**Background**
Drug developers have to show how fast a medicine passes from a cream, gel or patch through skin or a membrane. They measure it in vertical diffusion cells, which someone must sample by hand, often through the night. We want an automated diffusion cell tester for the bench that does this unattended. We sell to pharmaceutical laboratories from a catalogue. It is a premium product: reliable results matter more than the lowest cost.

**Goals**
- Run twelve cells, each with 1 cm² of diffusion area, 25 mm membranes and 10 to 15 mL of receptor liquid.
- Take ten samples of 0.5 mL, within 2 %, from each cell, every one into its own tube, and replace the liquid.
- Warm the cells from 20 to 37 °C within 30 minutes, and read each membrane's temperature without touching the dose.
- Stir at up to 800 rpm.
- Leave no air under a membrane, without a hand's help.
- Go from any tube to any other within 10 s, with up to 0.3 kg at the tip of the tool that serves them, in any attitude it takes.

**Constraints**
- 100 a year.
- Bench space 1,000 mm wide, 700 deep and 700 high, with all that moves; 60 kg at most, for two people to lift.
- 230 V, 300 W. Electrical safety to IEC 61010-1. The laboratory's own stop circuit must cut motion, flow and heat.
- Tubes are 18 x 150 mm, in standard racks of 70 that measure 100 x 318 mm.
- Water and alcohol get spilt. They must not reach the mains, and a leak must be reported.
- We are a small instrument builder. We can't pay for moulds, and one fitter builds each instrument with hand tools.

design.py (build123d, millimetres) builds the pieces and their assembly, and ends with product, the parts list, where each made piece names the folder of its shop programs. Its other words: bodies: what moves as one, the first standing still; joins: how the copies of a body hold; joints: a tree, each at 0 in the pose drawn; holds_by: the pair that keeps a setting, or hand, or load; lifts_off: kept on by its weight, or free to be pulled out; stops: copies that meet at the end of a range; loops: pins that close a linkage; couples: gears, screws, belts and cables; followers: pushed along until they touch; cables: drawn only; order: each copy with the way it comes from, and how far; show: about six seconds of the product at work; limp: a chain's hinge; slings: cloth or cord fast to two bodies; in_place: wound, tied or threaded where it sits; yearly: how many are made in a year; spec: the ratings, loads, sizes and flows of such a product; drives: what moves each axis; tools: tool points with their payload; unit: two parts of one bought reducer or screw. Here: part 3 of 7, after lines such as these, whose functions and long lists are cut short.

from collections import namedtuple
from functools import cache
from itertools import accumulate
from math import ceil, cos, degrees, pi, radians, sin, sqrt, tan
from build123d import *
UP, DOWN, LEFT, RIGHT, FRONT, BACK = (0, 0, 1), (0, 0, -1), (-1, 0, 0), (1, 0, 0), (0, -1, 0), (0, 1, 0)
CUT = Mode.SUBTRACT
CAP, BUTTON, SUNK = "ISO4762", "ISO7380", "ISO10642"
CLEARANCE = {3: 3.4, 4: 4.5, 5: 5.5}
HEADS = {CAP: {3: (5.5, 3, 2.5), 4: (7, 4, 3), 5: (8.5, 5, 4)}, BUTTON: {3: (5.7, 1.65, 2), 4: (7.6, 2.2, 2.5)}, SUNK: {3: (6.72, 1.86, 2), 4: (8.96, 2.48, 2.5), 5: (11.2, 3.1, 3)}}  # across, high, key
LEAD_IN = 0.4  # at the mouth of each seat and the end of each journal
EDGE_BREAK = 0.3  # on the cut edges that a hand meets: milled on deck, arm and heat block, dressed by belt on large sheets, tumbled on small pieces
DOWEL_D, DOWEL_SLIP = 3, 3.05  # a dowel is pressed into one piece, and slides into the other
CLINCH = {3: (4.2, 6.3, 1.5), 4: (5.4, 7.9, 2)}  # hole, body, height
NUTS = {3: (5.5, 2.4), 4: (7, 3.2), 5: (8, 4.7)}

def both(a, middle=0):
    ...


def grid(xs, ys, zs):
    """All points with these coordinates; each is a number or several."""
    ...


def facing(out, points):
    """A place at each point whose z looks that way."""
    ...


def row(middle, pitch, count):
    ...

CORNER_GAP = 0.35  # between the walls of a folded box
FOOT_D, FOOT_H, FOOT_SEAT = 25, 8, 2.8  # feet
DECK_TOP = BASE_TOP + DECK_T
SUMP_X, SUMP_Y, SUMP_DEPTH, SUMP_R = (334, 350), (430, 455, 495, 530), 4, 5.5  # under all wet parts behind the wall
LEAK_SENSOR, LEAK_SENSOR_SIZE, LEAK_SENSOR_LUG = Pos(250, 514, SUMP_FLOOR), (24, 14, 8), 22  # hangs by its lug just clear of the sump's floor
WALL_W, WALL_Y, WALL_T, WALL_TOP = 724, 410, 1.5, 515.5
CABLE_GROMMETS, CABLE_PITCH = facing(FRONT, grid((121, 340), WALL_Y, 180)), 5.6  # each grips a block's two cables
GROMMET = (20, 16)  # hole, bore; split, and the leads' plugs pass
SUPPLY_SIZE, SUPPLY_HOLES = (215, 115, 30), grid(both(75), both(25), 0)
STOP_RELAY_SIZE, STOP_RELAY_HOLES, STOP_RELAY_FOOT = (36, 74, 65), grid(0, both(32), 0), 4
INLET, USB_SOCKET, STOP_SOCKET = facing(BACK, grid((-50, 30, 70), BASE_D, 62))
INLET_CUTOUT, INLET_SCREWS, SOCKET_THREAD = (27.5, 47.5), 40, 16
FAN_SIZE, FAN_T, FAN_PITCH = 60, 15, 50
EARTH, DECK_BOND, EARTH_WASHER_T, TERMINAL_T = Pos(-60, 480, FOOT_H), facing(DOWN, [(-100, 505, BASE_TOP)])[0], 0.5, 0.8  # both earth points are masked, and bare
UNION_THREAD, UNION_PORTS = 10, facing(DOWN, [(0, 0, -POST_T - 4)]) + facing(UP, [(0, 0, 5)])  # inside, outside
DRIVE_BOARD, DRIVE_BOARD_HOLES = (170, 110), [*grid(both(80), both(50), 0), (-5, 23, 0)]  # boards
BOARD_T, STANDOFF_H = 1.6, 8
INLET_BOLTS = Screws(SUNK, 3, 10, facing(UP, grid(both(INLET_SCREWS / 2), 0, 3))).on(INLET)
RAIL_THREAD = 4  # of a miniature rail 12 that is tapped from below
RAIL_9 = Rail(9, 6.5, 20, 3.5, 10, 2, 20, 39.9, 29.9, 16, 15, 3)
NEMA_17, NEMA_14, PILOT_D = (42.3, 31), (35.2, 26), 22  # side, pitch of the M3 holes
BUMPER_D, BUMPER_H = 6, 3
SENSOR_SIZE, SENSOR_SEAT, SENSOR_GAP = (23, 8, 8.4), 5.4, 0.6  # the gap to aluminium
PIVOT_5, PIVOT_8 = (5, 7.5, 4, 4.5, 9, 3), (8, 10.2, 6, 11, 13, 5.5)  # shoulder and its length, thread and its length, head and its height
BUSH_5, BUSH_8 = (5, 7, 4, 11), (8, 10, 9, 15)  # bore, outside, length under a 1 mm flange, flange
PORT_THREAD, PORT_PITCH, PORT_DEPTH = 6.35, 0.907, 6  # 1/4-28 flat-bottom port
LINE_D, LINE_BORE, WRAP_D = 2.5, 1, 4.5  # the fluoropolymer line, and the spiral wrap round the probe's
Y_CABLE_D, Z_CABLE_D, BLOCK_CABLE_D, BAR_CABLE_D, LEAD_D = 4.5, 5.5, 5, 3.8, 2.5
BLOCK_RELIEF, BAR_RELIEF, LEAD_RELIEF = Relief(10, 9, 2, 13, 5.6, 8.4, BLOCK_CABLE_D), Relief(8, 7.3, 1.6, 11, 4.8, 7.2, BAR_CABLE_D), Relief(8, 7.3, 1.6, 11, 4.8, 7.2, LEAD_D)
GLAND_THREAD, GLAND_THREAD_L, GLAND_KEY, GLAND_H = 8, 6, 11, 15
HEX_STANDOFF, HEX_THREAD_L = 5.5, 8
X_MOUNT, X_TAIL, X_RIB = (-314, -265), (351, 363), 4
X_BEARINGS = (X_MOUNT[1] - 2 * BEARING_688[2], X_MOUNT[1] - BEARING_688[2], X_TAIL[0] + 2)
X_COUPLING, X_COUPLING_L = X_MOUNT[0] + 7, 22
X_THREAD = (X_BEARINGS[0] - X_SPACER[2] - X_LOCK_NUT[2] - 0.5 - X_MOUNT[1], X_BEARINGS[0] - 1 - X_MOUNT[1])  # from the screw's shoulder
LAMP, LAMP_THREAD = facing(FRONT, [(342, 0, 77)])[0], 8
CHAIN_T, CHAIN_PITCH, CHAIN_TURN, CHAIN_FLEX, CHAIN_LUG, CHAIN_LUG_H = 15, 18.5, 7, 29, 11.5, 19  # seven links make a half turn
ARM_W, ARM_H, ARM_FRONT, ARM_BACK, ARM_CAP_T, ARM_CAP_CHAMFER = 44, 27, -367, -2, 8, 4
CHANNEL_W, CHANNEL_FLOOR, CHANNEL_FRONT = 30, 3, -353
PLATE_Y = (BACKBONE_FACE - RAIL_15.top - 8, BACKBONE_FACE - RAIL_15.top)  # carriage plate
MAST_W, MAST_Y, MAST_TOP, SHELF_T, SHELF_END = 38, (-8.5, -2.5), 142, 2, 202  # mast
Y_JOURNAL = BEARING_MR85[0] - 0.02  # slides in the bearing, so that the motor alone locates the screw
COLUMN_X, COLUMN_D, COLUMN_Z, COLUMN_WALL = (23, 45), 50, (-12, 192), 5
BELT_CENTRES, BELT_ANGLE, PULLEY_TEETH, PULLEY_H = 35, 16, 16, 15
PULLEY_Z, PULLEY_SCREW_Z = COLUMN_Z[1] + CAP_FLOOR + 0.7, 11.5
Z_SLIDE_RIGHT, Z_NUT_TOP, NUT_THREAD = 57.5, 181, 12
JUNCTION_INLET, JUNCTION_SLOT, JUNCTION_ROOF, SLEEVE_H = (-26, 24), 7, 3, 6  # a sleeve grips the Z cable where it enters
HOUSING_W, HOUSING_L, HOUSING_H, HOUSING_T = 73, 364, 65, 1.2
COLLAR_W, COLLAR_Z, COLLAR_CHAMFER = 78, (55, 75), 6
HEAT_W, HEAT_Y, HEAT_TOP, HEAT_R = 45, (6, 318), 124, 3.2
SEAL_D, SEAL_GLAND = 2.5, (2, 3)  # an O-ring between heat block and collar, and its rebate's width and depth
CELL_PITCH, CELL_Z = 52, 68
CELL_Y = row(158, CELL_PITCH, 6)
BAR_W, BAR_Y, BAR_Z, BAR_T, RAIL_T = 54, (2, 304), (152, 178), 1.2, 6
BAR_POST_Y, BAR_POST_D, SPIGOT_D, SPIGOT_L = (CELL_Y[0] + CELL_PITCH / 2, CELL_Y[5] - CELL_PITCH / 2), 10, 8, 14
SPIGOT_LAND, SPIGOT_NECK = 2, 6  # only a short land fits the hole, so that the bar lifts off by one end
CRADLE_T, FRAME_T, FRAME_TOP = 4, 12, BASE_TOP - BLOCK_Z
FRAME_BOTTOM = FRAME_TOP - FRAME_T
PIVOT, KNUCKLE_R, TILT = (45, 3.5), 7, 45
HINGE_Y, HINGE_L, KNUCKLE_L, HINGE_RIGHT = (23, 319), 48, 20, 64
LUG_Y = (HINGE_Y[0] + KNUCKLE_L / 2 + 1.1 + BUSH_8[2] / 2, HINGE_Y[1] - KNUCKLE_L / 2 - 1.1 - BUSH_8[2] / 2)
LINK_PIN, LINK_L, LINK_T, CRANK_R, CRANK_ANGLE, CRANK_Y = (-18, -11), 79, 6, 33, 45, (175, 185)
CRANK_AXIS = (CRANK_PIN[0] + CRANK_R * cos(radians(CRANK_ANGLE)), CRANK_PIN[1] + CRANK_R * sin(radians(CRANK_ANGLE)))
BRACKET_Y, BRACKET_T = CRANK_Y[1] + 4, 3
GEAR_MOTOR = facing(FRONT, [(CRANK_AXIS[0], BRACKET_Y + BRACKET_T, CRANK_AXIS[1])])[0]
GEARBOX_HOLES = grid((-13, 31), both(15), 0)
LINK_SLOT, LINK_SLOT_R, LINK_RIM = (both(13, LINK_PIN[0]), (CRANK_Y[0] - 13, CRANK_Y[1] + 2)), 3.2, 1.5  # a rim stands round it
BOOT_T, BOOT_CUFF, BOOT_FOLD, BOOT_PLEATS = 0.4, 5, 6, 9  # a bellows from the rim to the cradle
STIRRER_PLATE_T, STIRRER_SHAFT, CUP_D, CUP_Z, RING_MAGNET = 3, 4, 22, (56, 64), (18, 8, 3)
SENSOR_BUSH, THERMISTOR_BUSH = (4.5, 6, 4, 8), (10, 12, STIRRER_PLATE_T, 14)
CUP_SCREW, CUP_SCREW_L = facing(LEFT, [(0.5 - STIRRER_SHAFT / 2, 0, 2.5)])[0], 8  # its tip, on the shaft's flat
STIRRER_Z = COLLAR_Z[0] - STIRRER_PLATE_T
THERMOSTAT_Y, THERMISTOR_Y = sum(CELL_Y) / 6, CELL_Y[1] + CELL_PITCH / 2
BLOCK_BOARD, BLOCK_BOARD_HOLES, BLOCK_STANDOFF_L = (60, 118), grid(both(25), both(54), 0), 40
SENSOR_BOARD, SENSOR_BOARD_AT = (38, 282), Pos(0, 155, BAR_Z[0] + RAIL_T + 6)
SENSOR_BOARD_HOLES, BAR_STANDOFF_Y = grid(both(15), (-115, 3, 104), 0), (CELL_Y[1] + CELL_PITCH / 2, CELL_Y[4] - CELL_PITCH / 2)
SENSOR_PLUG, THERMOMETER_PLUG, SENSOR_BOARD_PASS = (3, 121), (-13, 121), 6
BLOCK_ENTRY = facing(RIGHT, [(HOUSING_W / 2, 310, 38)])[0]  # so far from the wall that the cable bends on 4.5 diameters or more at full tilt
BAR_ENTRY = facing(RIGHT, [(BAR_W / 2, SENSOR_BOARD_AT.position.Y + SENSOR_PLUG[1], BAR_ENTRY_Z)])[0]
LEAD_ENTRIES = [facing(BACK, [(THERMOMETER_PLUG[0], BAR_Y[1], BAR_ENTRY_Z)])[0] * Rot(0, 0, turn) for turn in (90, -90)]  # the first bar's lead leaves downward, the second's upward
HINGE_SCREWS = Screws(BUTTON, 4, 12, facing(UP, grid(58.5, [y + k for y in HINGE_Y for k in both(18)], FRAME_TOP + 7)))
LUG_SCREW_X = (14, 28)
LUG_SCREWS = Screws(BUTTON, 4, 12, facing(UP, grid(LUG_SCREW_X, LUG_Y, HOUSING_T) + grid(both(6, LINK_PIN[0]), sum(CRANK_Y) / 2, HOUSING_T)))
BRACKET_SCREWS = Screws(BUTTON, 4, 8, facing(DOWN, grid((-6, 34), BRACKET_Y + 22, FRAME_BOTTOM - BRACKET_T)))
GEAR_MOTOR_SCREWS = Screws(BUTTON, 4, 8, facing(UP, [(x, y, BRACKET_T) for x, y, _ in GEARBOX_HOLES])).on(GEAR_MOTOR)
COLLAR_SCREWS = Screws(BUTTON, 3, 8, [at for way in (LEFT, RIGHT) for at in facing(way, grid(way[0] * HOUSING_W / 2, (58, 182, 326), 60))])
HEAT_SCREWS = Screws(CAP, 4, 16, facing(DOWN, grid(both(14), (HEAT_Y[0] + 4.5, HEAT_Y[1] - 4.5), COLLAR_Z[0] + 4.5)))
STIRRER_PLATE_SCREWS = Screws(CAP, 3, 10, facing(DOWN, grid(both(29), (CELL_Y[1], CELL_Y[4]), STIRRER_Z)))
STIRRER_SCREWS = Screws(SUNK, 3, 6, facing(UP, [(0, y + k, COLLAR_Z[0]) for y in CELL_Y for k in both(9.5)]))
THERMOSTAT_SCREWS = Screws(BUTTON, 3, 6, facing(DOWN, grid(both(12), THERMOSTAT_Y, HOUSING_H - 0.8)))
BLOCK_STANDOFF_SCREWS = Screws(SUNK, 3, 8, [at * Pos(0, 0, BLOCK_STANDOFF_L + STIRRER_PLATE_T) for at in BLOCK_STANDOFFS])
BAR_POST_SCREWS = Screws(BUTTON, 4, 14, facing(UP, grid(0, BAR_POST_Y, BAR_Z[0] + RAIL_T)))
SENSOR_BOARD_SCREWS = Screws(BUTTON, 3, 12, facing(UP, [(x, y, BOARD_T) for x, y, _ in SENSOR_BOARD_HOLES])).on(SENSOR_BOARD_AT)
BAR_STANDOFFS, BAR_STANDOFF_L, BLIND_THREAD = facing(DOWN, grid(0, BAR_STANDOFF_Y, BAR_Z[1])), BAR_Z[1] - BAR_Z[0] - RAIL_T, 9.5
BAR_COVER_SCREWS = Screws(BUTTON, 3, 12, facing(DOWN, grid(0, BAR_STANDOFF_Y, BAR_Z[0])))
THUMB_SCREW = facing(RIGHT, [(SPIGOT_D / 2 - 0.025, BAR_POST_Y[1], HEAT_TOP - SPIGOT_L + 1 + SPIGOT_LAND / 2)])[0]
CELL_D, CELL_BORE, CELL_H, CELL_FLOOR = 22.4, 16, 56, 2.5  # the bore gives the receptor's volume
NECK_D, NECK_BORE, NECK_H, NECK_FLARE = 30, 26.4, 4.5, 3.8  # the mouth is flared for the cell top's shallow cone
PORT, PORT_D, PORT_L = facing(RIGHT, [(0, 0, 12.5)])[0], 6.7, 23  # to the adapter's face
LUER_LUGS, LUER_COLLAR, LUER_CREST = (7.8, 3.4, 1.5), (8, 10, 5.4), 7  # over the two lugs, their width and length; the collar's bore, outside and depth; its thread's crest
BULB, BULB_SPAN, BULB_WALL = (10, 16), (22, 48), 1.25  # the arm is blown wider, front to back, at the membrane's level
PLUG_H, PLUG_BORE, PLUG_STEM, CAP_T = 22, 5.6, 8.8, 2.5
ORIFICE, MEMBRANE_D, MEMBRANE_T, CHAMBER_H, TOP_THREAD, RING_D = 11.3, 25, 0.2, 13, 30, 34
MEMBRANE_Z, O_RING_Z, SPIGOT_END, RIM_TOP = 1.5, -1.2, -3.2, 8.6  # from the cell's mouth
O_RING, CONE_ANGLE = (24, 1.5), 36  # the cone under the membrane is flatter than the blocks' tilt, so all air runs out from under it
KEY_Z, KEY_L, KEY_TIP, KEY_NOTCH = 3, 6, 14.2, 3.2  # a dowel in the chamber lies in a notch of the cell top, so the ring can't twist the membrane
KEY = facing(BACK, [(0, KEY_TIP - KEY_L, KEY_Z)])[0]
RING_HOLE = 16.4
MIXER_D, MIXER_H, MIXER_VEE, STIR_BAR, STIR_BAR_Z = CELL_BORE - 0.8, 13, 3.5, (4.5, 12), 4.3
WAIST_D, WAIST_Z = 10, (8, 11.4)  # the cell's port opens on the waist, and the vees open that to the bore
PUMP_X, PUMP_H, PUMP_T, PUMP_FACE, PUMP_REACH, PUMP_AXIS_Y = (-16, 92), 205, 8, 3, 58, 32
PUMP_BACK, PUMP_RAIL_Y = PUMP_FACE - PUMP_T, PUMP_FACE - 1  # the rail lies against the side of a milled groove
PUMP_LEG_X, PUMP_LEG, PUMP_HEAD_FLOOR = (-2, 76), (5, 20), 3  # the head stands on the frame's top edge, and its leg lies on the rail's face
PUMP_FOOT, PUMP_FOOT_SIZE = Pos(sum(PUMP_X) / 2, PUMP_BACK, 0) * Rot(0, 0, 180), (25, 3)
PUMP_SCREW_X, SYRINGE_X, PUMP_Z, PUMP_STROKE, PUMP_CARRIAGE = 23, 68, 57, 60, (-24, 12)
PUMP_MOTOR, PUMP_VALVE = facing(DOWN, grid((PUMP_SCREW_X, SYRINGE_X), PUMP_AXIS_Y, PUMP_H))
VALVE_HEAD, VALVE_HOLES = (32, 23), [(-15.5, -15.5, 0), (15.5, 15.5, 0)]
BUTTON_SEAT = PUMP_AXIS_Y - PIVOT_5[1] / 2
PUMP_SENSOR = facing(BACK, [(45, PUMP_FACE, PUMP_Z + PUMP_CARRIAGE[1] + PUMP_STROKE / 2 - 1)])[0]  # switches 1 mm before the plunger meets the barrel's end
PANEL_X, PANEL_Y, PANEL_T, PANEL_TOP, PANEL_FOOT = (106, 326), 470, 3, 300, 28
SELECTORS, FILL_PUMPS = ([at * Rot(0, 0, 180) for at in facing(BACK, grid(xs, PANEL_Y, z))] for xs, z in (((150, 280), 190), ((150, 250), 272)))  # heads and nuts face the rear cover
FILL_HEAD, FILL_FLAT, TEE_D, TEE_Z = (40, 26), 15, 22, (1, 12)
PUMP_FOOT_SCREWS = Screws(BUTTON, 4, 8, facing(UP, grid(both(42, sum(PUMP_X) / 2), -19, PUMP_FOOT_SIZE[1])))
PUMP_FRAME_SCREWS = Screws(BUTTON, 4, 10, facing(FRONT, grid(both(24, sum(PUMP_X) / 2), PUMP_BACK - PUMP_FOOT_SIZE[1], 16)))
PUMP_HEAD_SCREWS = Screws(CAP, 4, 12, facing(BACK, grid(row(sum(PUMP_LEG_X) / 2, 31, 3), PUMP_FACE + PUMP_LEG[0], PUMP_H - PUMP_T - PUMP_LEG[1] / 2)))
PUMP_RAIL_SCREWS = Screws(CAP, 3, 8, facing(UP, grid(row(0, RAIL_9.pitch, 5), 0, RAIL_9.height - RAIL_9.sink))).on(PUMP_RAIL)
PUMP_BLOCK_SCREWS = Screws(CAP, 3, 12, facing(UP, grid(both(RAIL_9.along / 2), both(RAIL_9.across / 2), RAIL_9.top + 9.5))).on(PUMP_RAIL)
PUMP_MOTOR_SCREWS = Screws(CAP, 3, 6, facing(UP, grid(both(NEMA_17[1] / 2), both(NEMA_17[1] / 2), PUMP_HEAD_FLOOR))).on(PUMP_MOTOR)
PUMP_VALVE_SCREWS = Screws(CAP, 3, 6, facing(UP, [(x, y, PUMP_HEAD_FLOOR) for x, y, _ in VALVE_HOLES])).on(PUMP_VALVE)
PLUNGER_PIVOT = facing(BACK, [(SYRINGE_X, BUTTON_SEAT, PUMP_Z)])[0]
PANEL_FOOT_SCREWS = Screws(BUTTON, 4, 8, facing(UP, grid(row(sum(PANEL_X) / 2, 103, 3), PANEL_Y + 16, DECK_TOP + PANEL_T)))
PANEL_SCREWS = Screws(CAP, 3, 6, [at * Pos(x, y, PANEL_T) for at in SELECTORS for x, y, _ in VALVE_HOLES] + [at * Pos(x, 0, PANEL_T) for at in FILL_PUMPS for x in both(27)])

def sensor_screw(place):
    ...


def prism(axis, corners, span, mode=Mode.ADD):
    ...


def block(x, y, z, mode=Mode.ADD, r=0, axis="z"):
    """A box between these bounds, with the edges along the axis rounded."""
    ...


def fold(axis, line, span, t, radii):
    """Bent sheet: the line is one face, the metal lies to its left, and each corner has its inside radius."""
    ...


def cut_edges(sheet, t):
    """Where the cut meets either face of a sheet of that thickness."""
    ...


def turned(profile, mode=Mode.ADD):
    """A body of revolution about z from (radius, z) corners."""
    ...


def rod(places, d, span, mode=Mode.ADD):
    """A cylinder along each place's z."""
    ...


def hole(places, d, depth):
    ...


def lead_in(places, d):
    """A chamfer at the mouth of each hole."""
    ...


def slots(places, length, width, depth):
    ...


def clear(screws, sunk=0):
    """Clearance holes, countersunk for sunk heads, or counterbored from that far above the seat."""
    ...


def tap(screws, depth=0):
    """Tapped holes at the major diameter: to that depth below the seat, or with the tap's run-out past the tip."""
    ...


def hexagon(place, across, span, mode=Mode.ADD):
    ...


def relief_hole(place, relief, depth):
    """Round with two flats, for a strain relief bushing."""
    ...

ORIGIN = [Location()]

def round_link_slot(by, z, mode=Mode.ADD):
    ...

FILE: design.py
@cache
def make_hinge_base():
    """About the middle of its knuckle's length."""
    x, z = PIVOT
    with BuildPart() as base:
        prism("y", [(x - KNUCKLE_R, FRAME_TOP), (HINGE_RIGHT, FRAME_TOP), (HINGE_RIGHT, FRAME_TOP + 7), (x + KNUCKLE_R, FRAME_TOP + 7, 6.5), (x + KNUCKLE_R, z), (x - KNUCKLE_R, z)], both(KNUCKLE_L / 2))
        rod(facing(BACK, [(x, 0, z)]), 2 * KNUCKLE_R, both(KNUCKLE_L / 2))
        block((x + KNUCKLE_R + 1, HINGE_RIGHT), both(HINGE_L / 2), (FRAME_TOP, FRAME_TOP + 7))
        rod(facing(BACK, [(x, 0, z)]), PIVOT_8[2], both(KNUCKLE_L / 2), CUT)
        clear(HINGE_SCREWS.on(Pos(0, -HINGE_Y[0], 0)))
    return base.part


@cache
def make_hinge_lug():
    (x, z), y = PIVOT, both(BUSH_8[2] / 2)
    with BuildPart() as lug:
        prism("y", [(LUG_SCREW_X[0] - 6, -CRADLE_T - 7, 1), (x + KNUCKLE_R, -CRADLE_T - 7, 10), (x + KNUCKLE_R, z), (x - KNUCKLE_R, z), (x - KNUCKLE_R, -CRADLE_T, 1.6), (LUG_SCREW_X[0] - 6, -CRADLE_T)], y)
        rod(facing(BACK, [(x, 0, z)]), 2 * KNUCKLE_R, y)
        rod(facing(BACK, [(x, 0, z)]), BUSH_8[1], y, CUT)
        lead_in(facing(FRONT, [(x, y[0], z)]) + facing(BACK, [(x, y[1], z)]), BUSH_8[1])
        tap(LUG_SCREWS.on(Pos(0, -LUG_Y[0], 0)))
    return lug.part


@cache
def make_link_lug():
    with BuildPart() as lug:
        block(both(10, LINK_PIN[0]), CRANK_Y, (LINK_PIN[1] - 6, -CRADLE_T), r=1.5, axis="y")
        rod(facing(BACK, [(LINK_PIN[0], 0, LINK_PIN[1])]), PIVOT_5[2], CRANK_Y, CUT)
        tap(LUG_SCREWS, 20)
    return lug.part


@cache
def make_cradle():
    with BuildPart() as cradle:
        block(both(HOUSING_W / 2 - 0.3), (-1.5, HOUSING_L + 1.5), (-CRADLE_T, 0), r=3)
        for y in ((55, 85), (200, 285)):  # lightening
            block(both(18), y, (-CRADLE_T, 0), CUT, r=8)
        clear(LUG_SCREWS)
    return cradle.part


@cache
def make_tilt_bracket():
    with BuildPart() as bracket:
        fold("x", [(BRACKET_Y + 32, FRAME_BOTTOM), (BRACKET_Y, FRAME_BOTTOM), (BRACKET_Y, CRANK_AXIS[1] - 23)], (CRANK_AXIS[0] - 21, CRANK_AXIS[0] + 41), BRACKET_T, [4])
        clear(BRACKET_SCREWS)
        clear(GEAR_MOTOR_SCREWS)
        rod([GEAR_MOTOR], 14, (0, BRACKET_T), CUT)
    return bracket.part


@cache
def make_crank():
    t = CRANK_Y[1] - CRANK_Y[0]
    with BuildPart() as crank:
        block((-11, CRANK_R + 6), both(7.5), (0, t), r=5)
        rod(ORIGIN, 8, (0, t), CUT)
        rod([Pos(CRANK_R, 0, 0)], PIVOT_5[2], (0, t), CUT)
        rod(facing(LEFT, [(0, 0, t / 2)]), 4, (0, 11), CUT)  # set screw on the shaft's flat
    return crank.part


@cache
def make_link():
    with BuildPart() as link:
        with BuildSketch(), Locations((0, -LINK_L / 2)):
            SlotCenterToCenter(LINK_L, 12, rotation=90)
        extrude(amount=LINK_T)
        eyes = facing(DOWN, grid(0, (0, -LINK_L), 0))
        hole(eyes, BUSH_5[1], LINK_T)
        lead_in(eyes, BUSH_5[1])
    return link.part


# Cell blocks
def tray(w, y, floor, rim, t):
    """Four walls bent from a floor; the end walls close the corners."""
    bend, up = 2 * t + 0.8, 1 if rim > floor else -1
    wall = sorted((floor + up * bend, rim))
    fold("y", [(-w, rim), (-w, floor), (w, floor), (w, rim)][::up], (y[0] + bend, y[1] - bend), t, [t])
    fold("x", [(y[0], rim), (y[0], floor), (y[1], floor), (y[1], rim)][::up], both(w - bend), t, [t])
    for end in (y[0], y[1] - t):
        block(both(w), (end, end + t), wall)
    for side in (-w, w - t):
        block((side, side + t), (y[0] + t + CORNER_GAP, y[1] - t - CORNER_GAP), wall)


@cache
def make_block_housing(dressed=True):
    with BuildPart() as housing:
        tray(HOUSING_W / 2, (0, HOUSING_L), 0, HOUSING_H, HOUSING_T)
        if dressed:
            chamfer(cut_edges(housing.part, HOUSING_T), EDGE_BREAK)
        clear(LUG_SCREWS)
        clear(COLLAR_SCREWS)
        relief_hole(BLOCK_ENTRY, BLOCK_RELIEF, HOUSING_T)
    return housing.part


@cache
def make_collar():
    inside, seat = HOUSING_W / 2 - HOUSING_T, HEAT_W / 2 + 0.3
    with BuildPart() as collar:
        block(both(COLLAR_W / 2), (-3, HOUSING_L + 3), (HOUSING_H, COLLAR_Z[1]))
        chamfer(collar.edges().group_by(Axis.Z)[-1], COLLAR_CHAMFER)
        block(both(inside), (HOUSING_T + 0.6, HOUSING_L - HOUSING_T - 0.6), (COLLAR_Z[0], HOUSING_H), r=2)
        block(both(seat), (HEAT_Y[0] - 0.5, HEAT_Y[1] + 0.5), (HOUSING_H, COLLAR_Z[1]), CUT, r=3.2)
        block(both(seat), (HEAT_Y[0] + 9.8, HEAT_Y[1] - 9.8), COLLAR_Z, CUT, r=3.2)
        wide, deep = SEAL_GLAND
        block(both(HEAT_W / 2 + wide), (HEAT_Y[0] - wide, HEAT_Y[1] + wide), (COLLAR_Z[1] - deep, COLLAR_Z[1]), CUT, r=HEAT_R + wide)
        clear(HEAT_SCREWS, 5)
        tap(COLLAR_SCREWS)
        tap(STIRRER_PLATE_SCREWS)
    return collar.part


@cache
def make_heat_block():
    w, luer = HEAT_W / 2, LUER_COLLAR[1] / 2 + 0.2
    with BuildPart() as heat:
        block(both(w), HEAT_Y, (HOUSING_H, HEAT_TOP), r=HEAT_R)
        hole(facing(UP, grid(0, CELL_Y, HEAT_TOP)), CELL_D + 0.3, HEAT_TOP - CELL_Z)
        hole(facing(UP, grid(0, CELL_Y, HEAT_TOP)), NECK_D + 0.4, ceil(NECK_H + NECK_FLARE))
        for y in CELL_Y:  # slots for the sampling arm and the port; both end above the collar and its seal
            block((-w, 0), both(6.5, y), (CELL_Z + 14, HEAT_TOP + 10), CUT, r=6.4, axis="x")
            block((-w, 0), both(BULB[1] / 2 + BULB_WALL + 0.5, y), (CELL_Z + 41, HEAT_TOP + 10), CUT, r=6.4, axis="x")
            block((0, w), both(luer, y), (CELL_Z + PORT.position.Z - luer, HEAT_TOP + 10), CUT, r=luer - 0.1, axis="x")  # the Luer collar lies in it
        hole(facing(UP, grid(0, BAR_POST_Y, HEAT_TOP)), SPIGOT_D + 0.1, SPIGOT_L + 1)
        rod([THUMB_SCREW], 4, (-1, w), CUT)
        rod([THUMB_SCREW], CLEARANCE[4], (9, w), CUT)
        hole(facing(DOWN, [(0, THERMISTOR_Y, HOUSING_H)]), 4, 11)
        tap(HEAT_SCREWS)
        tap(THERMOSTAT_SCREWS)
    return heat.part


@cache
def make_stirrer_plate():
    z = (STIRRER_Z, COLLAR_Z[0])
    with BuildPart() as plate:
        block(both(33), (CELL_Y[0] - 15, CELL_Y[5] + 15), z, r=4)
        hole(facing(UP, grid(0, CELL_Y, z[1])), 10.2, STIRRER_PLATE_T)
        block(both(18), both(10, THERMOSTAT_Y), z, CUT, r=3)
        hole(facing(UP, [(0, THERMISTOR_Y, z[1])]), THERMISTOR_BUSH[1], STIRRER_PLATE_T)
        clear(STIRRER_SCREWS)
        clear(BLOCK_STANDOFF_SCREWS)
        clear(STIRRER_PLATE_SCREWS)
    return plate.part

@cache
def make_magnet_cup():
    r, h, seat, bore = CUP_D / 2, CUP_Z[1] - CUP_Z[0], RING_MAGNET[0] / 2 + 0.05, STIRRER_SHAFT / 2
    with BuildPart() as cup:
        turned([(bore, 0), (r - 0.5, 0), (r, 0.5), (r, h), (seat, h), (seat, h - RING_MAGNET[2]), (bore, h - RING_MAGNET[2])])
        rod([CUP_SCREW], 3, (-1, r), CUT)
    return cup.part


@cache
def make_bar_post():
    r, spigot, neck, h = BAR_POST_D / 2, SPIGOT_D / 2 - 0.025, SPIGOT_NECK / 2, BAR_Z[0] - HEAT_TOP
    low, high = 1 - SPIGOT_L, 1 - SPIGOT_L + SPIGOT_LAND
    with BuildPart() as bar_post:
        turned([(0, -SPIGOT_L), (spigot - 1, -SPIGOT_L), (spigot, low), (spigot, high), (neck, high), (neck, 0), (r, 0), (r, h), (0, h)])
        hole([Pos(0, 0, h)], BAR_POST_SCREWS.d, 10.5)
    return bar_post.part


@cache
def make_sensor_rail():
    z = (BAR_Z[0], BAR_Z[0] + RAIL_T)
    with BuildPart() as rail:
        block(both(BAR_W / 2 - BAR_T - 0.3), (BAR_Y[0] + BAR_T + 0.3, BAR_Y[1] - BAR_T - 0.3), z, r=2)
        rod(facing(DOWN, grid(0, CELL_Y, z[0])), 15, (0, 3.5))  # hoods round the thermopiles
        hole(facing(UP, grid(0, CELL_Y, z[1])), 9.5, 2 * RAIL_T)
        clear(BAR_POST_SCREWS)
        clear(BAR_COVER_SCREWS)
        tap(SENSOR_BOARD_SCREWS, 20)
    return rail.part


@cache
def make_bar_cover(dressed=True):
    with BuildPart() as cover:
        tray(BAR_W / 2, BAR_Y, BAR_Z[1], BAR_Z[0], BAR_T)
        if dressed:
            chamfer(cut_edges(cover.part, BAR_T), EDGE_BREAK)
        rod(BAR_STANDOFFS, CLINCH[3][0], (0, BAR_T), CUT)
        relief_hole(BAR_ENTRY, BAR_RELIEF, BAR_T)
        relief_hole(LEAD_ENTRIES[0], LEAD_RELIEF, BAR_T)
    return cover.part


# Cell tops and mixers, about the cell's mouth and floor
@cache
def make_cell_top():
    spigot, groove, seat, r = NECK_BORE / 2 - 0.1, O_RING[0] / 2, MEMBRANE_D / 2 + 0.15, TOP_THREAD / 2
    (low, high), edge = both(1, O_RING_Z), MEMBRANE_Z - 0.3
    lip = ORIFICE / 2 + (edge - SPIGOT_END) / tan(radians(CONE_ANGLE))
    with BuildPart() as top:
        turned([(lip, SPIGOT_END), (spigot - 0.4, SPIGOT_END), (spigot, SPIGOT_END + 0.4), (spigot, low), (groove, low), (groove, high), (spigot, high), (spigot, 0), (r, 0), (r, RIM_TOP - 0.6), (r - 0.6, RIM_TOP),
                (seat, RIM_TOP), (seat, MEMBRANE_Z), (ORIFICE / 2, MEMBRANE_Z), (ORIFICE / 2, edge)])
        block(both(KEY_NOTCH / 2), (0, r), (MEMBRANE_Z + KEY_Z - KEY_NOTCH / 2, RIM_TOP), CUT)
    return top.part


@cache
def make_dosage_chamber():
    r = MEMBRANE_D / 2
    with BuildPart() as chamber:
        turned([(ORIFICE / 2, 0), (r - 0.3, 0), (r, 0.3), (r, CHAMBER_H - 2.8), (8, CHAMBER_H - 2.8), (8, CHAMBER_H), (ORIFICE / 2, CHAMBER_H)])
        rod([KEY], DOWEL_D - 0.1, (0, KEY_L), CUT)
    return chamber.part


@cache
def make_clamp_ring():
    r, bore, seat = RING_D / 2, TOP_THREAD / 2, MEMBRANE_Z + MEMBRANE_T + CHAMBER_H - 2.8
    with BuildPart() as ring:
        turned([(bore, 2.5), (r, 2.5), (r, seat + 1.2), (r - 0.8, seat + 2), (RING_HOLE / 2, seat + 2), (RING_HOLE / 2, seat), (bore, seat)])
    return ring.part


@cache
def make_guide_plug():
    """About the arm's mouth; its stem centres it in the glass, and its funnel leads the probe in."""
    bore, stem = PLUG_BORE / 2, PLUG_STEM / 2
    with BuildPart() as plug:
        turned([(bore, -5), (stem - 0.4, -5), (stem, -4.2), (stem, CAP_T), (5.5, CAP_T), (5.5, PLUG_H), (bore + 2, PLUG_H), (bore, PLUG_H - 2)])
    return plug.part


@cache
def make_mixer():
    r, waist, (low, high) = MIXER_D / 2, WAIST_D / 2, WAIST_Z
    with BuildPart() as mixer:
        turned([(0, 0), (2, 0), (r, 0.6), (r, low), (waist, low), (waist, high), (r, high), (r, MIXER_H), (0, MIXER_H)])
        for axis in "xy":  # vee grooves drive the liquid
            prism(axis, [(0, MIXER_H - MIXER_VEE), (MIXER_VEE, MIXER_H), (-MIXER_VEE, MIXER_H)], both(r + 1), CUT)
        rod(facing(RIGHT, [(0, 0, STIR_BAR_Z)]), STIR_BAR[0] - 0.1, both(r + 1), CUT)
    return mixer.part


# Syringe pump and valve panel
def make_pump_frame():
    with BuildPart() as frame:
        block(PUMP_X, (PUMP_BACK, PUMP_FACE), (0, PUMP_H - PUMP_T))
        block((-RAIL_9.width / 2, RAIL_9.width), (PUMP_RAIL_Y, PUMP_FACE), (-10, 2 * PUMP_Z), CUT, r=4.2, axis="y")
        block((PUMP_X[0] + 18, PUMP_X[1] - 18), (PUMP_BACK, PUMP_FACE), (124, 165), CUT, r=8, axis="y")  # lightening
        for screws in (PUMP_RAIL_SCREWS, PUMP_FRAME_SCREWS, PUMP_HEAD_SCREWS, sensor_screw(PUMP_SENSOR)):
            tap(screws, 20)
    return frame.part


def make_pump_head():
    """Milled square, so that syringe and screw hang parallel to the rail."""
    under, (leg_t, leg_h) = PUMP_H - PUMP_T, PUMP_LEG
    with BuildPart() as head:
        block(PUMP_X, (PUMP_BACK, PUMP_REACH), (under, PUMP_H), r=2)
        block(PUMP_LEG_X, (PUMP_FACE, PUMP_FACE + leg_t), (under - leg_h, under))
        clear(PUMP_HEAD_SCREWS)
        clear(PUMP_MOTOR_SCREWS, PUMP_T)
        clear(PUMP_VALVE_SCREWS, PUMP_T)
        rod([PUMP_MOTOR], PILOT_D + 0.3, (0, PUMP_T), CUT)  # NEMA 17 pilot; the motor is screwed tight with the carriage run up
        rod([PUMP_VALVE], VALVE_HEAD[0] + 1, (0, PUMP_T), CUT)
    return head.part


def make_pump_foot():
    (side, t), own = PUMP_FOOT_SIZE, PUMP_FOOT.inverse()
    with BuildPart() as foot:
        prism("x", [(0, 0), (side, 0), (side, t), (t, t), (t, side), (0, side)], both((PUMP_X[1] - PUMP_X[0]) / 2))
        clear(PUMP_FOOT_SCREWS.on(own))
        clear(PUMP_FRAME_SCREWS.on(own))
    return foot.part


def make_plunger_carriage():
    seat, z = PUMP_RAIL_Y + RAIL_9.top, [PUMP_Z + k for k in PUMP_CARRIAGE]  # the seat's face also passes the home sensor
    with BuildPart() as carriage:
        prism("z", [(-12, seat), (SYRINGE_X + 7, seat), (SYRINGE_X + 7, BUTTON_SEAT), (PUMP_SCREW_X + 9, BUTTON_SEAT, 6.5), (PUMP_SCREW_X + 9, PUMP_AXIS_Y + 9, 3), (PUMP_SCREW_X - 9, PUMP_AXIS_Y + 9, 3),
                    (PUMP_SCREW_X - 9, seat + 9.5, 4.2), (-12, seat + 9.5)], z)
        hole(facing(UP, [(PUMP_SCREW_X, PUMP_AXIS_Y, z[1])]), 9, z[1] - z[0])
        hole(facing(UP, [(PUMP_SCREW_X, PUMP_AXIS_Y, z[1])]), NUT_THREAD, 20)
        clear(PUMP_BLOCK_SCREWS)
        hole([PLUNGER_PIVOT], PIVOT_5[2], 8)
    return carriage.part


def make_valve_panel():
    with BuildPart() as panel:
        fold("x", [(PANEL_Y, PANEL_TOP), (PANEL_Y, DECK_TOP), (PANEL_Y + PANEL_FOOT, DECK_TOP)], PANEL_X, PANEL_T, [4])
        clear(PANEL_FOOT_SCREWS)
        clear(PANEL_SCREWS)
        rod(SELECTORS, VALVE_HEAD[0] + 1, (0, PANEL_T), CUT)
        rod(FILL_PUMPS, FILL_HEAD[0] + 1, (0, PANEL_T), CUT)
    return panel.part


# Bare boards
def board(size, holes):
    block(both(size[0] / 2), both(size[1] / 2), (0, BOARD_T), r=3)
    rod([Pos(p) for p in holes], 3.2, (0, BOARD_T), CUT)


@cache
def make_drive_board():
    with BuildPart() as bare:
        board(DRIVE_BOARD, DRIVE_BOARD_HOLES)
    return bare.part


@cache
def make_block_board():
    with BuildPart() as bare:
        board(BLOCK_BOARD, BLOCK_BOARD_HOLES)
    return bare.part


@cache
def make_sensor_board():
    with BuildPart() as bare:
        board(SENSOR_BOARD, SENSOR_BOARD_HOLES)
        rod([Pos(0, y - SENSOR_BOARD_AT.position.Y, 0) for y in BAR_STANDOFF_Y], SENSOR_BOARD_PASS, (0, BOARD_T), CUT)  # the cover's standoffs pass
    return bare.part


# Bought pieces
@cache
def make_screw(standard, d, length):
    head, high, key = HEADS[standard][d]
    r, tip = d / 2, 0.12 * d
    shape, top = {CAP: ([(r, 0), (head / 2, 0), (head / 2, 0.9 * high), (0.45 * head, high)], high),
                  BUTTON: ([(r, 0), (head / 2, 0), (head / 2, 0.15 * high), (0.42 * head, 0.55 * high), (0.23 * head, high)], high),
                  SUNK: ([(r, -high), (head / 2, 0)], 0)}[standard]
    with BuildPart() as screw:
        turned([(0, -length), (r - tip, -length), (r, tip - length), *shape, (0, top)])
        hexagon(Pos(0, 0, top), key, (-0.55 * high, 0), CUT)
    return screw.part


def fitted(screws, *frames):
    return [at * make_screw(*screws[:3]) for at in screws.on(*(frames or ORIGIN)).places]


@cache
def make_set_screw(d, length):
    with BuildPart() as screw:
        turned([(0, -length), (0.38 * d, -length), (d / 2, 0.12 * d - length), (d / 2, 0), (0, 0)])
        hexagon(Location(), d / 2, (-0.4 * d, 0), CUT)
    return screw.part


@cache
def make_nut(d, across=0, high=0):
    across, high = (across, high) if across else NUTS[d]
    with BuildPart() as nut:
        hexagon(Location(), across, (0, high))
        rod(ORIGIN, d, (0, high), CUT)
    return nut.part


@cache
def make_clinch_nut(d):
    shank, body, high = CLINCH[d]
    with BuildPart() as nut:
        turned([(d / 2, -0.9), (shank / 2, -0.9), (shank / 2, 0), (body / 2, 0), (body / 2, high), (d / 2, high)])
    return nut.part


@cache
def make_sleeve(bore, d, length):
    """Spacers, clinch standoffs, ring magnets."""
    with BuildPart() as sleeve:
        turned([(bore / 2, 0), (d / 2, 0), (d / 2, length), (bore / 2, length)])
    return sleeve.part


@cache
def make_blind_standoff():
    with BuildPart() as standoff:
        rod(ORIGIN, CLINCH[3][0], (0, BAR_STANDOFF_L))
        hole([Pos(0, 0, BAR_STANDOFF_L)], 3, BLIND_THREAD)
    return standoff.part


@cache
def make_hex_standoff(length):
    with BuildPart() as standoff:
        rod(ORIGIN, 1.18 * HEX_STANDOFF, (0, length))
        chamfer(standoff.edges().filter_by(GeomType.CIRCLE), 0.08 * HEX_STANDOFF)
        hexagon(Rot(0, 0, 30), HEX_STANDOFF, (0, length), Mode.INTERSECT)
        for start in (0, length - HEX_THREAD_L):
            rod(ORIGIN, 3, (start, start + HEX_THREAD_L), CUT)
    return standoff.part


@cache
def make_pin(d, length):
    with BuildPart() as pin:
        turned([(0, 0), (0.4 * d, 0), (d / 2, 0.1 * d), (d / 2, length - 0.1 * d), (0.4 * d, length), (0, length)])
    return pin.part


@cache
def make_shoulder_screw(size):
    """From the shoulder's end, the thread toward -z."""
    d, length, thread, thread_l, head, high = size
    with BuildPart() as screw:
        turned([(0, -thread_l), (thread / 2 - 0.4, -thread_l), (thread / 2, 0.4 - thread_l), (thread / 2, 0), (d / 2 - 0.01, 0), (d / 2 - 0.01, length), (head / 2, length), (head / 2, length + high), (0, length + high)])
        hexagon(Pos(0, 0, length + high), d / 2, (-0.6 * high, 0), CUT)
    return screw.part


@cache
def make_bush(size):
    bore, d, length, flange = size
    with BuildPart() as bush:
        turned([(bore / 2 + 0.02, -length), (d / 2 - 0.3, -length), (d / 2, 0.5 - length), (d / 2, 0), (flange / 2, 0), (flange / 2, 1), (bore / 2 + 0.02, 1)])
    return bush.part


def make_inner_ring(size):
    bore, d, width = size
    return make_sleeve(bore, round(bore + (d - bore) / 3, 1), width)


def make_outer_ring(size):
    bore, d, width = size
    return make_sleeve(round(bore + (d - bore) / 3, 1) + 0.1, d, width)


@cache
def make_bumper():
    with BuildPart() as bumper:
        turned([(0, -BUMPER_H), (BUMPER_D / 2 - 0.5, -BUMPER_H), (BUMPER_D / 2, 0), (0, 0)])
    return bumper.part


@cache
def make_foot():
    with BuildPart() as foot:
        turned([(2.15, 0), (2.15, -FOOT_SEAT), (4.5, -FOOT_SEAT), (4.5, -FOOT_H), (FOOT_D / 2 - 1.5, -FOOT_H), (FOOT_D / 2, 0)])
    return foot.part


@cache
def make_grommet(panel):
    neck, bore = GROMMET[0] / 2, GROMMET[1] / 2
    with BuildPart() as grommet:
        turned([(bore, 2), (bore, -panel - 2), (neck, -panel - 2), (neck + 0.8, -panel), (neck, -panel), (neck, 0), (neck + 2, 0), (neck + 2, 2, 1)])
    return grommet.part


def make_cable_sleeve():
    neck, bore = JUNCTION_SLOT / 2, Z_CABLE_D / 2
    with BuildPart() as sleeve:
        turned([(bore, SLEEVE_H), (bore, -JUNCTION_ROOF - 2), (neck, -JUNCTION_ROOF - 2), (neck + 0.7, -JUNCTION_ROOF), (neck, -JUNCTION_ROOF), (neck, 0), (neck + 1, 0), (neck + 1, 1.5), (neck, 1.5), (neck, SLEEVE_H)])
    return sleeve.part


@cache
def make_cable_entry():
    with BuildPart() as entry:
        add(make_grommet(WALL_T))
        rod(ORIGIN, GROMMET[1], (-WALL_T - 2, 2))
        for y, d in zip(both(CABLE_PITCH / 2), (BLOCK_CABLE_D, BAR_CABLE_D)):
            hole([Pos(0, y, 2)], d, WALL_T + 4)
    return entry.part


@cache
def make_relief(relief, side_exit=0):
    """Drawn closed on its cord, the head toward +z; the right-angle kind lets the cord out along +x."""
    r, head, neck, tail, cord = relief.hole / 2, relief.head / 2, relief.panel + 0.1, relief.tail, both(relief.cord / 2)
    with BuildPart() as bushing:
        turned([(0, -tail), (r - 0.9, -tail), (r + 0.5, -neck), (r - 0.1, -neck), (r - 0.1, 0), (head, 0), (head, relief.high), (0, relief.high)])
        for side in (-1, 1):  # the flats of neck and head
            for flat, z in ((-0.1, (-tail, 0)), (1.2, (0, relief.high))):
                block(both(head), sorted((side * (relief.flats / 2 + flat), side * relief.head)), z, CUT)
        fillet(bushing.faces().sort_by(Axis.Z)[-1].edges(), 0.8)
        block(cord, cord, (-tail, side_exit or relief.high), CUT, r=relief.cord / 2 - 0.01)
        if side_exit:
            rod(facing(RIGHT, [(0, 0, side_exit)]), relief.cord + 0.1, (-relief.cord, head), CUT)
        for y, z in ((0.5, -tail), (-0.5, -0.35 * tail), (0.5, 0.4 * relief.high))[:2 if side_exit else 3]:  # the ridges between these bend and grip the cord
            block(cord, both(relief.cord / 2, y), (z, z + 0.4 * tail), CUT, r=relief.cord / 2 - 0.01)
        block(both(head), both(0.15), (-tail, 0), CUT)  # the split between its halves
        block((-head, 0), both(0.15), (0, relief.high), CUT)
    return bushing.part


@cache
def make_gland():
    with BuildPart() as gland:
        turned([(0, -GLAND_THREAD_L), (GLAND_THREAD / 2, -GLAND_THREAD_L), (GLAND_THREAD / 2, 0), (5, 0), (5, GLAND_H, 3), (0, GLAND_H)])
        for span in ((0, 3.5), (5.5, GLAND_H - 3.5)):  # body and dome nut
            hexagon(Location(), GLAND_KEY, span)
        rod(ORIGIN, LEAD_D, (-GLAND_THREAD_L, GLAND_H), CUT)
        rod(ORIGIN, 4.5, (-GLAND_THREAD_L, 4), CUT)
    return gland.part


@cache
def make_link_boot():
    """Drawn shut; its cuff is bonded round the rim, and its last pleat to the cradle."""
    pitch = (-CRADLE_T - FRAME_TOP) / BOOT_PLEATS
    with BuildPart() as boot:
        round_link_slot(LINK_RIM + BOOT_T, (FRAME_TOP - BOOT_CUFF, -CRADLE_T))
        for top in (-CRADLE_T - k * pitch for k in range(BOOT_PLEATS)):
            round_link_slot(LINK_RIM + BOOT_FOLD, (top - 2 * BOOT_T, top))
        round_link_slot(LINK_RIM, (FRAME_TOP - BOOT_CUFF, -CRADLE_T), CUT)
    return boot.part


def rail_section(rail, play):
    w, h = rail.width / 2 + play, rail.height
    half = [(w, -play), (w, 0.45 * h), (w - 0.09 * rail.width, 0.6 * h), (w, 0.78 * h), (w, h + play)]
    return half + [(-y, z) for y, z in half[::-1]]


@cache
def make_rail(rail, length, count):
    places = [Pos(x, 0, 0) for x in row(0, rail.pitch, count)]
    with BuildPart() as bar:
        prism("x", rail_section(rail, 0), both(length / 2))
        if rail.sink:
            rod(places, 3.5, (0, rail.height), CUT)
            rod(places, 6, (rail.height - rail.sink, rail.height), CUT)
        else:
            rod(places, RAIL_THREAD, (0, rail.height - 1), CUT)
    return bar.part


@cache
def make_rail_block(rail):
    with BuildPart() as carriage:
        block(both(rail.steel_l / 2), both(rail.block_w / 2), (rail.gap, rail.top))
        block(both(rail.block_l / 2), both(rail.block_w / 2 - 0.4), (rail.gap, rail.top - 0.5))  # end caps with wipers
        prism("x", rail_section(rail, 0.1), both(rail.block_l), CUT)
        hole([Pos(p) for p in grid(both(rail.along / 2), both(rail.across / 2), rail.top)], 3, rail.deep)
    return carriage.part


def stepper_body(side, z):
    """End caps and a slimmer stack of laminations between them."""
    for (low, high), corner in (((z[0], z[0] + 8), 4), ((z[0] + 8, z[1] - 8), 6), ((z[1] - 8, z[1]), 4)):
        a, b = side / 2, side / 2 - corner
        prism("z", [(a, b), (b, a), (-b, a), (-a, b), (-a, -b), (-b, -a), (b, -a), (a, -b)], (low, high))


def lead_socket(side, length):
    """Keyed, in a stepper's rear end cap."""
    block(both(8), (side / 2 - 5, side / 2), (2 - length, 7 - length), CUT)


@cache
def make_stepper(nema, length, shaft, encoder=0):
    side, pitch = nema
    with BuildPart() as motor:
        stepper_body(side, (-length, 0))
        rod(ORIGIN, PILOT_D, (0, 2))
        if encoder:
            block(both(side / 2 - 4), both(side / 2 - 4), (-length - encoder, -length), r=5)
        lead_socket(side, length)
        hole([Pos(0, 0, 2)], shaft + 0.1, 22)
        hole([Pos(p) for p in grid(both(pitch / 2), both(pitch / 2), 0)], 3, 5)
    return motor.part


@cache
def make_motor_shaft(d, length, flat):
    with BuildPart() as shaft:
        turned([(0, -19.9), (d / 2, -19.9), (d / 2, length - 0.5), (d / 2 - 0.5, length), (0, length)])
        block((d / 2 - flat, d), both(d), (4, length), CUT)
    return shaft.part


def stepped_shaft(*steps):
    """(diameter, from, to) of each part along z."""
    with BuildPart() as shaft:
        for d, start, end in steps:
            rod(ORIGIN, d, (start, end))
    return shaft.part


def lead_screw(*steps):
    """A stepped shaft with a lead-in at each end."""
    with BuildPart() as screw:
        add(stepped_shaft(*steps))
        rims = screw.edges().filter_by(GeomType.CIRCLE).group_by(Axis.Z)
        chamfer(rims[0] + rims[-1], LEAD_IN)
    return screw.part


def make_x_screw():
    return lead_screw((6, X_COUPLING + 12 - X_MOUNT[1], X_THREAD[0]), (8, X_THREAD[0], 0), (10, 0, X_BEARINGS[2] - 1 - X_MOUNT[1]), (8, 0, X_TAIL[1] - 4 - X_MOUNT[1]))


def make_x_nut():
    with BuildPart() as nut:
        rod(ORIGIN, 16, (-20, 0))
        block(both(8), both(16), (0, 5), r=5)
        rod(ORIGIN, 10.1, (-20, 5), CUT)
        rod([Pos(0, y, 0) for y in both(12)], CLEARANCE[3], (0, 5), CUT)
    return nut.part


def make_y_screw():
    thread = PLATE_Y[1] - CHANNEL_FRONT - 1
    return lead_screw((8, -19.9, thread), (Y_JOURNAL, thread, PLATE_Y[1] - ARM_FRONT - 1))


def make_y_nut():
    with BuildPart() as nut:
        rod(ORIGIN, 10, (-14, 0))
        block(both(13), both(5), (0, 3.5), r=3)
        rod(ORIGIN, 8.1, (-14, 3.5), CUT)
        rod([Pos(x, 0, 0) for x in both(9.5)], CLEARANCE[3], (0, 3.5), CUT)
    return nut.part


def make_z_screw():
    length = COLUMN_Z[1] - COLUMN_Z[0] - 0.2
    with BuildPart() as screw:
        add(lead_screw((5, -3.4, length + 20.5), (6, 0, length), (8, 0.6, length - 0.6)))
        block((2, 3), both(3), (length + 13, length + 21), CUT)
    return screw.part


def make_pump_screw():
    return stepped_shaft((8, -19.9, PUMP_H - 16))


@cache
def make_threaded_nut():
    with BuildPart() as nut:
        turned([(4.05, -15), (NUT_THREAD / 2, -15), (NUT_THREAD / 2, 0), (7.5, 0), (7.5, 2), (4.05, 2)])
    return nut.part


def make_coupling():
    with BuildPart() as coupling:
        turned([(2.5, 0), (9.5, 0), (9.5, 8), (8, 8), (8, 9), (9.5, 9), (9.5, 13), (8, 13), (8, 14), (9.5, 14), (9.5, X_COUPLING_L), (3, X_COUPLING_L), (3, 11), (2.5, 11)])
    return coupling.part


@cache
def make_pulley():
    teeth = PULLEY_TEETH / pi - 0.254  # GT2: radius over the teeth
    with BuildPart() as pulley:
        turned([(2.5, 0), (6.5, 0), (6.5, 1), (teeth, 1), (teeth, 8), (6.5, 8), (6.5, PULLEY_H), (2.5, PULLEY_H)])
        with Locations((0, 0, 4.5)), PolarLocations(teeth, PULLEY_TEETH):
            Box(1.5, 1.15, 7, mode=CUT)
        rod(facing(RIGHT, [(0, 0, PULLEY_SCREW_Z)]), 3, (0, 7), CUT)
    return pulley.part


def make_belt():
    teeth = 2 * (PULLEY_TEETH / pi - 0.254)
    with BuildPart() as belt:
        with BuildSketch():
            SlotCenterToCenter(BELT_CENTRES, teeth + 1.6)
            SlotCenterToCenter(BELT_CENTRES, teeth + 0.02, mode=CUT)
        extrude(amount=6)
    return belt.part


@cache
def make_gear_motor():
    with BuildPart() as motor:
        block((38, 78), both(21.15), both(21.15, -22), r=5, axis="x")  # the stepper, square to the output
        block((78, 84), both(17), both(17, -22), r=5, axis="x")  # encoder
        block((-20, 38), both(21.2), (-44, 0), r=4)
        rod(ORIGIN, 13, (0, 1))
        hole([Pos(0, 0, 1)], 8.1, 21)
        hole([Pos(p) for p in GEARBOX_HOLES], 4, 7)
    return motor.part


@cache
def make_home_sensor():
    length, width, high = SENSOR_SIZE
    with BuildPart() as sensor:
        block(both(length / 2), both(width / 2), (0, high), r=1)
        rod(ORIGIN, 3.2, (0, high), CUT)
        rod(ORIGIN, 6, (SENSOR_SEAT, high), CUT)
    return sensor.part


@cache
def make_leak_sensor():
    length, width, high = LEAK_SENSOR_SIZE
    with BuildPart() as sensor:
        block((-length / 2, LEAK_SENSOR_LUG + 5), both(width / 2), (0.5, high), r=3)  # liquid bridges two electrodes on its underside
        block((length / 2, 2 * length), both(width), (0, SUMP_DEPTH), CUT)
        hole([Pos(LEAK_SENSOR_LUG, 0, high)], CLEARANCE[3], high)
    return sensor.part


@cache
def make_chain_link(height):
    """Lies on its side; its inner cheeks carry the pins for the outer cheeks of the next."""
    middle, pins = CHAIN_PITCH / 2, (Location(), Pos(CHAIN_PITCH, 0, 0))
    with BuildPart() as link:
        block(both(7, middle), both(CHAIN_T / 2), (0, 3.2))
        for own, other, cheek, room in ((*pins, (0, 1.5), (0, 1.7)), (*pins[::-1], (1.7, 3.2), (1.5, 3.2))):
            rod([own], CHAIN_T - 0.4, cheek)
            rod([other], CHAIN_T - 0.1, room, CUT)
        rod(pins[:1], 4.2, (0, 1.5), CUT)
        rod(pins[1:], 4, (0, 1.7))
        mirror(about=Plane.XY.offset(height / 2))
        for y in both(CHAIN_T / 2 - 0.8):
            block(both(4.25, middle), both(0.8, y), (0, height))
    return link.part


def make_chain_end(height, side, lug):
    """A link with a lug at one side, between these heights."""
    with BuildPart() as end:
        add(make_chain_link(height))
        block(both(4.25, CHAIN_PITCH / 2), both(4.2, side), lug)
        rod([Pos(CHAIN_PITCH / 2, side, 0)], CLEARANCE[3], lug, CUT)
    return end.part


def make_cable_clip():
    """It grips the probe line at its top, and lets it swing out below."""
    with BuildPart() as clip:
        block(both(6), both(11.5), (0, 6.2), r=2, axis="x")
        rod(facing(BACK, [(0, 0, 3.1)]), LINE_D, both(12), CUT)
        block(both(WRAP_D / 2), (-6, 12), (1.5, 7), CUT)
    return clip.part


def make_lamp():
    with BuildPart() as lamp:
        turned([(0, -16), (LAMP_THREAD / 2, -16), (LAMP_THREAD / 2, 0), (5.5, 0), (5.5, 1.5), (3.5, 2.5), (2.5, 4), (0, 4.6)])
    return lamp.part


@cache
def make_panel_socket(width, high):
    with BuildPart() as socket:
        turned([(0, -22), (SOCKET_THREAD / 2, -22), (SOCKET_THREAD / 2, 0), (10.5, 0), (10.5, 3), (0, 3)])
        block(both(width / 2), both(high / 2), (-7, 3), CUT, r=1.5)
    return socket.part


def make_supply():
    length, width, high = SUPPLY_SIZE
    with BuildPart() as supply:
        block((-length / 2, length / 2 - 17), both(width / 2), (0, high))
        block(both(length / 2), both(width / 2), (0, 8))
        block((length / 2 - 15, length / 2 - 2), both(44), (8, 20))  # nine screw terminals
        hole([Pos(length / 2 - 8.5, y, 20) for y in row(0, 9.5, 9)], 7, 4)
        hole([Pos(-45, 0, high)], 58, 3)
        slots([Pos(40, y, high) for y in row(0, 9, 10)], 70, 4, 2)
        rod([Pos(p) for p in SUPPLY_HOLES], 4, (0, 5), CUT)
    return supply.part


@cache
def make_stop_relay():
    """In its screw socket, with terminals before and behind it."""
    width, length, high = STOP_RELAY_SIZE
    with BuildPart() as relay:
        block(both(width / 2), both(length / 2), (0, STOP_RELAY_FOOT))
        block(both(width / 2), both(27), (0, 24))
        block(both(width / 2 - 2), both(15), (0, high))
        rod([Pos(p) for p in STOP_RELAY_HOLES], CLEARANCE[4], (0, STOP_RELAY_FOOT), CUT)
    return relay.part


def make_inlet():
    with BuildPart() as inlet:
        block(both(15.5), both(25.7), (0, 3), r=2)
        block(both(25), both(7), (0, 3), r=5)
        block(both(13.5), both(23.5), (-24, 0), r=2)
        block(both(12), (-21.5, -5.5), (-15, 3), CUT, r=3)  # IEC 60320 C14
        for x, y in ((-7, -11.5), (7, -11.5), (0, -15.5)):
            block(both(1, x), both(2, y), (-15, 0))
        block(both(12), (-3.5, 4), (3, 3.6))  # fuse drawer
        prism("y", [(-9, 3), (9, 3), (9, 7.5), (-9, 4.5)], (7.5, 20.5))  # rocker
        for x in (-7, 0, 7):
            block(both(0.4, x), both(2.4, -13), (-32, -24))
        clear(INLET_BOLTS.on(INLET.inverse()))
    return inlet.part


def make_fan():
    with BuildPart() as fan:
        block(both(FAN_SIZE / 2), both(FAN_SIZE / 2), (0, FAN_T), r=4)
        rod(ORIGIN, FAN_SIZE - 3, (0, FAN_T), CUT)
        rod(ORIGIN, 29, (0, FAN_T - 1))
        with PolarLocations(21, 7), Locations(Location((0, 0, FAN_T / 2), (35, 0, 0))):
            Box(14.4, 11, 1)
        with PolarLocations(21.5, 3), Locations((0, 0, 1)):
            Box(16, 3, 2)
        rod([Pos(p) for p in grid(both(FAN_PITCH / 2), both(FAN_PITCH / 2), 0)], 4.3, (0, FAN_T), CUT)
    return fan.part


@cache
def make_toothed_washer():
    with BuildPart() as washer:
        turned([(2.15, 0), (4, 0), (4, EARTH_WASHER_T), (2.15, EARTH_WASHER_T)])
        with PolarLocations(4, 11):
            Box(1.8, 0.6, 2, mode=CUT)
    return washer.part


def make_stud():
    with BuildPart() as stud:
        turned([(0, 0), (2, 0), (2, 11.5), (1.55, 12), (0, 12)])
    return stud.part


@cache
def make_cable_tie():
    """About the mast's edge; drawn tight round the web and the lead, with its tail cut off."""
    web, y, z = 2.5, (MAST_Y[1] - MAST_Y[0]) / 2, both(1.25)
    with BuildPart() as tie:
        block((-web - 1, LEAD_D + 1), both(y + 1), z, r=1)
        block((-web, LEAD_D), both(y), z, CUT)
        block((LEAD_D + 0.5, LEAD_D + 4.1), both(2.5), both(2.35), r=1, axis="x")  # head
    return tie.part


@cache
def make_ring_terminal():
    with BuildPart() as terminal:
        rod(ORIGIN, 8, (0, TERMINAL_T))
        block((0, 16), both(2), (0, TERMINAL_T))
        block((8, 18), both(2.2), (0, 4.4), r=2, axis="x")
        rod(ORIGIN, 4.3, (0, TERMINAL_T), CUT)
    return terminal.part


@cache
def make_union():
    inner, outer = (port.position.Z for port in UNION_PORTS)
    with BuildPart() as union:
        rod(ORIGIN, UNION_THREAD, (inner, 0))
        hexagon(Location(), 14, (0, outer))
        hole(UNION_PORTS, PORT_THREAD, PORT_DEPTH)
        rod(ORIGIN, LINE_BORE, (inner, outer), CUT)
    return union.part

@cache
def make_valve_nut(bore):
    """Flangeless nut or blanking plug for a 1/4-28 port."""
    with BuildPart() as nut:
        turned([(bore / 2, -PORT_DEPTH), (PORT_THREAD / 2, -PORT_DEPTH), (PORT_THREAD / 2, 3), (4, 3), (4, 12), (bore / 2, 12)])
    return nut.part
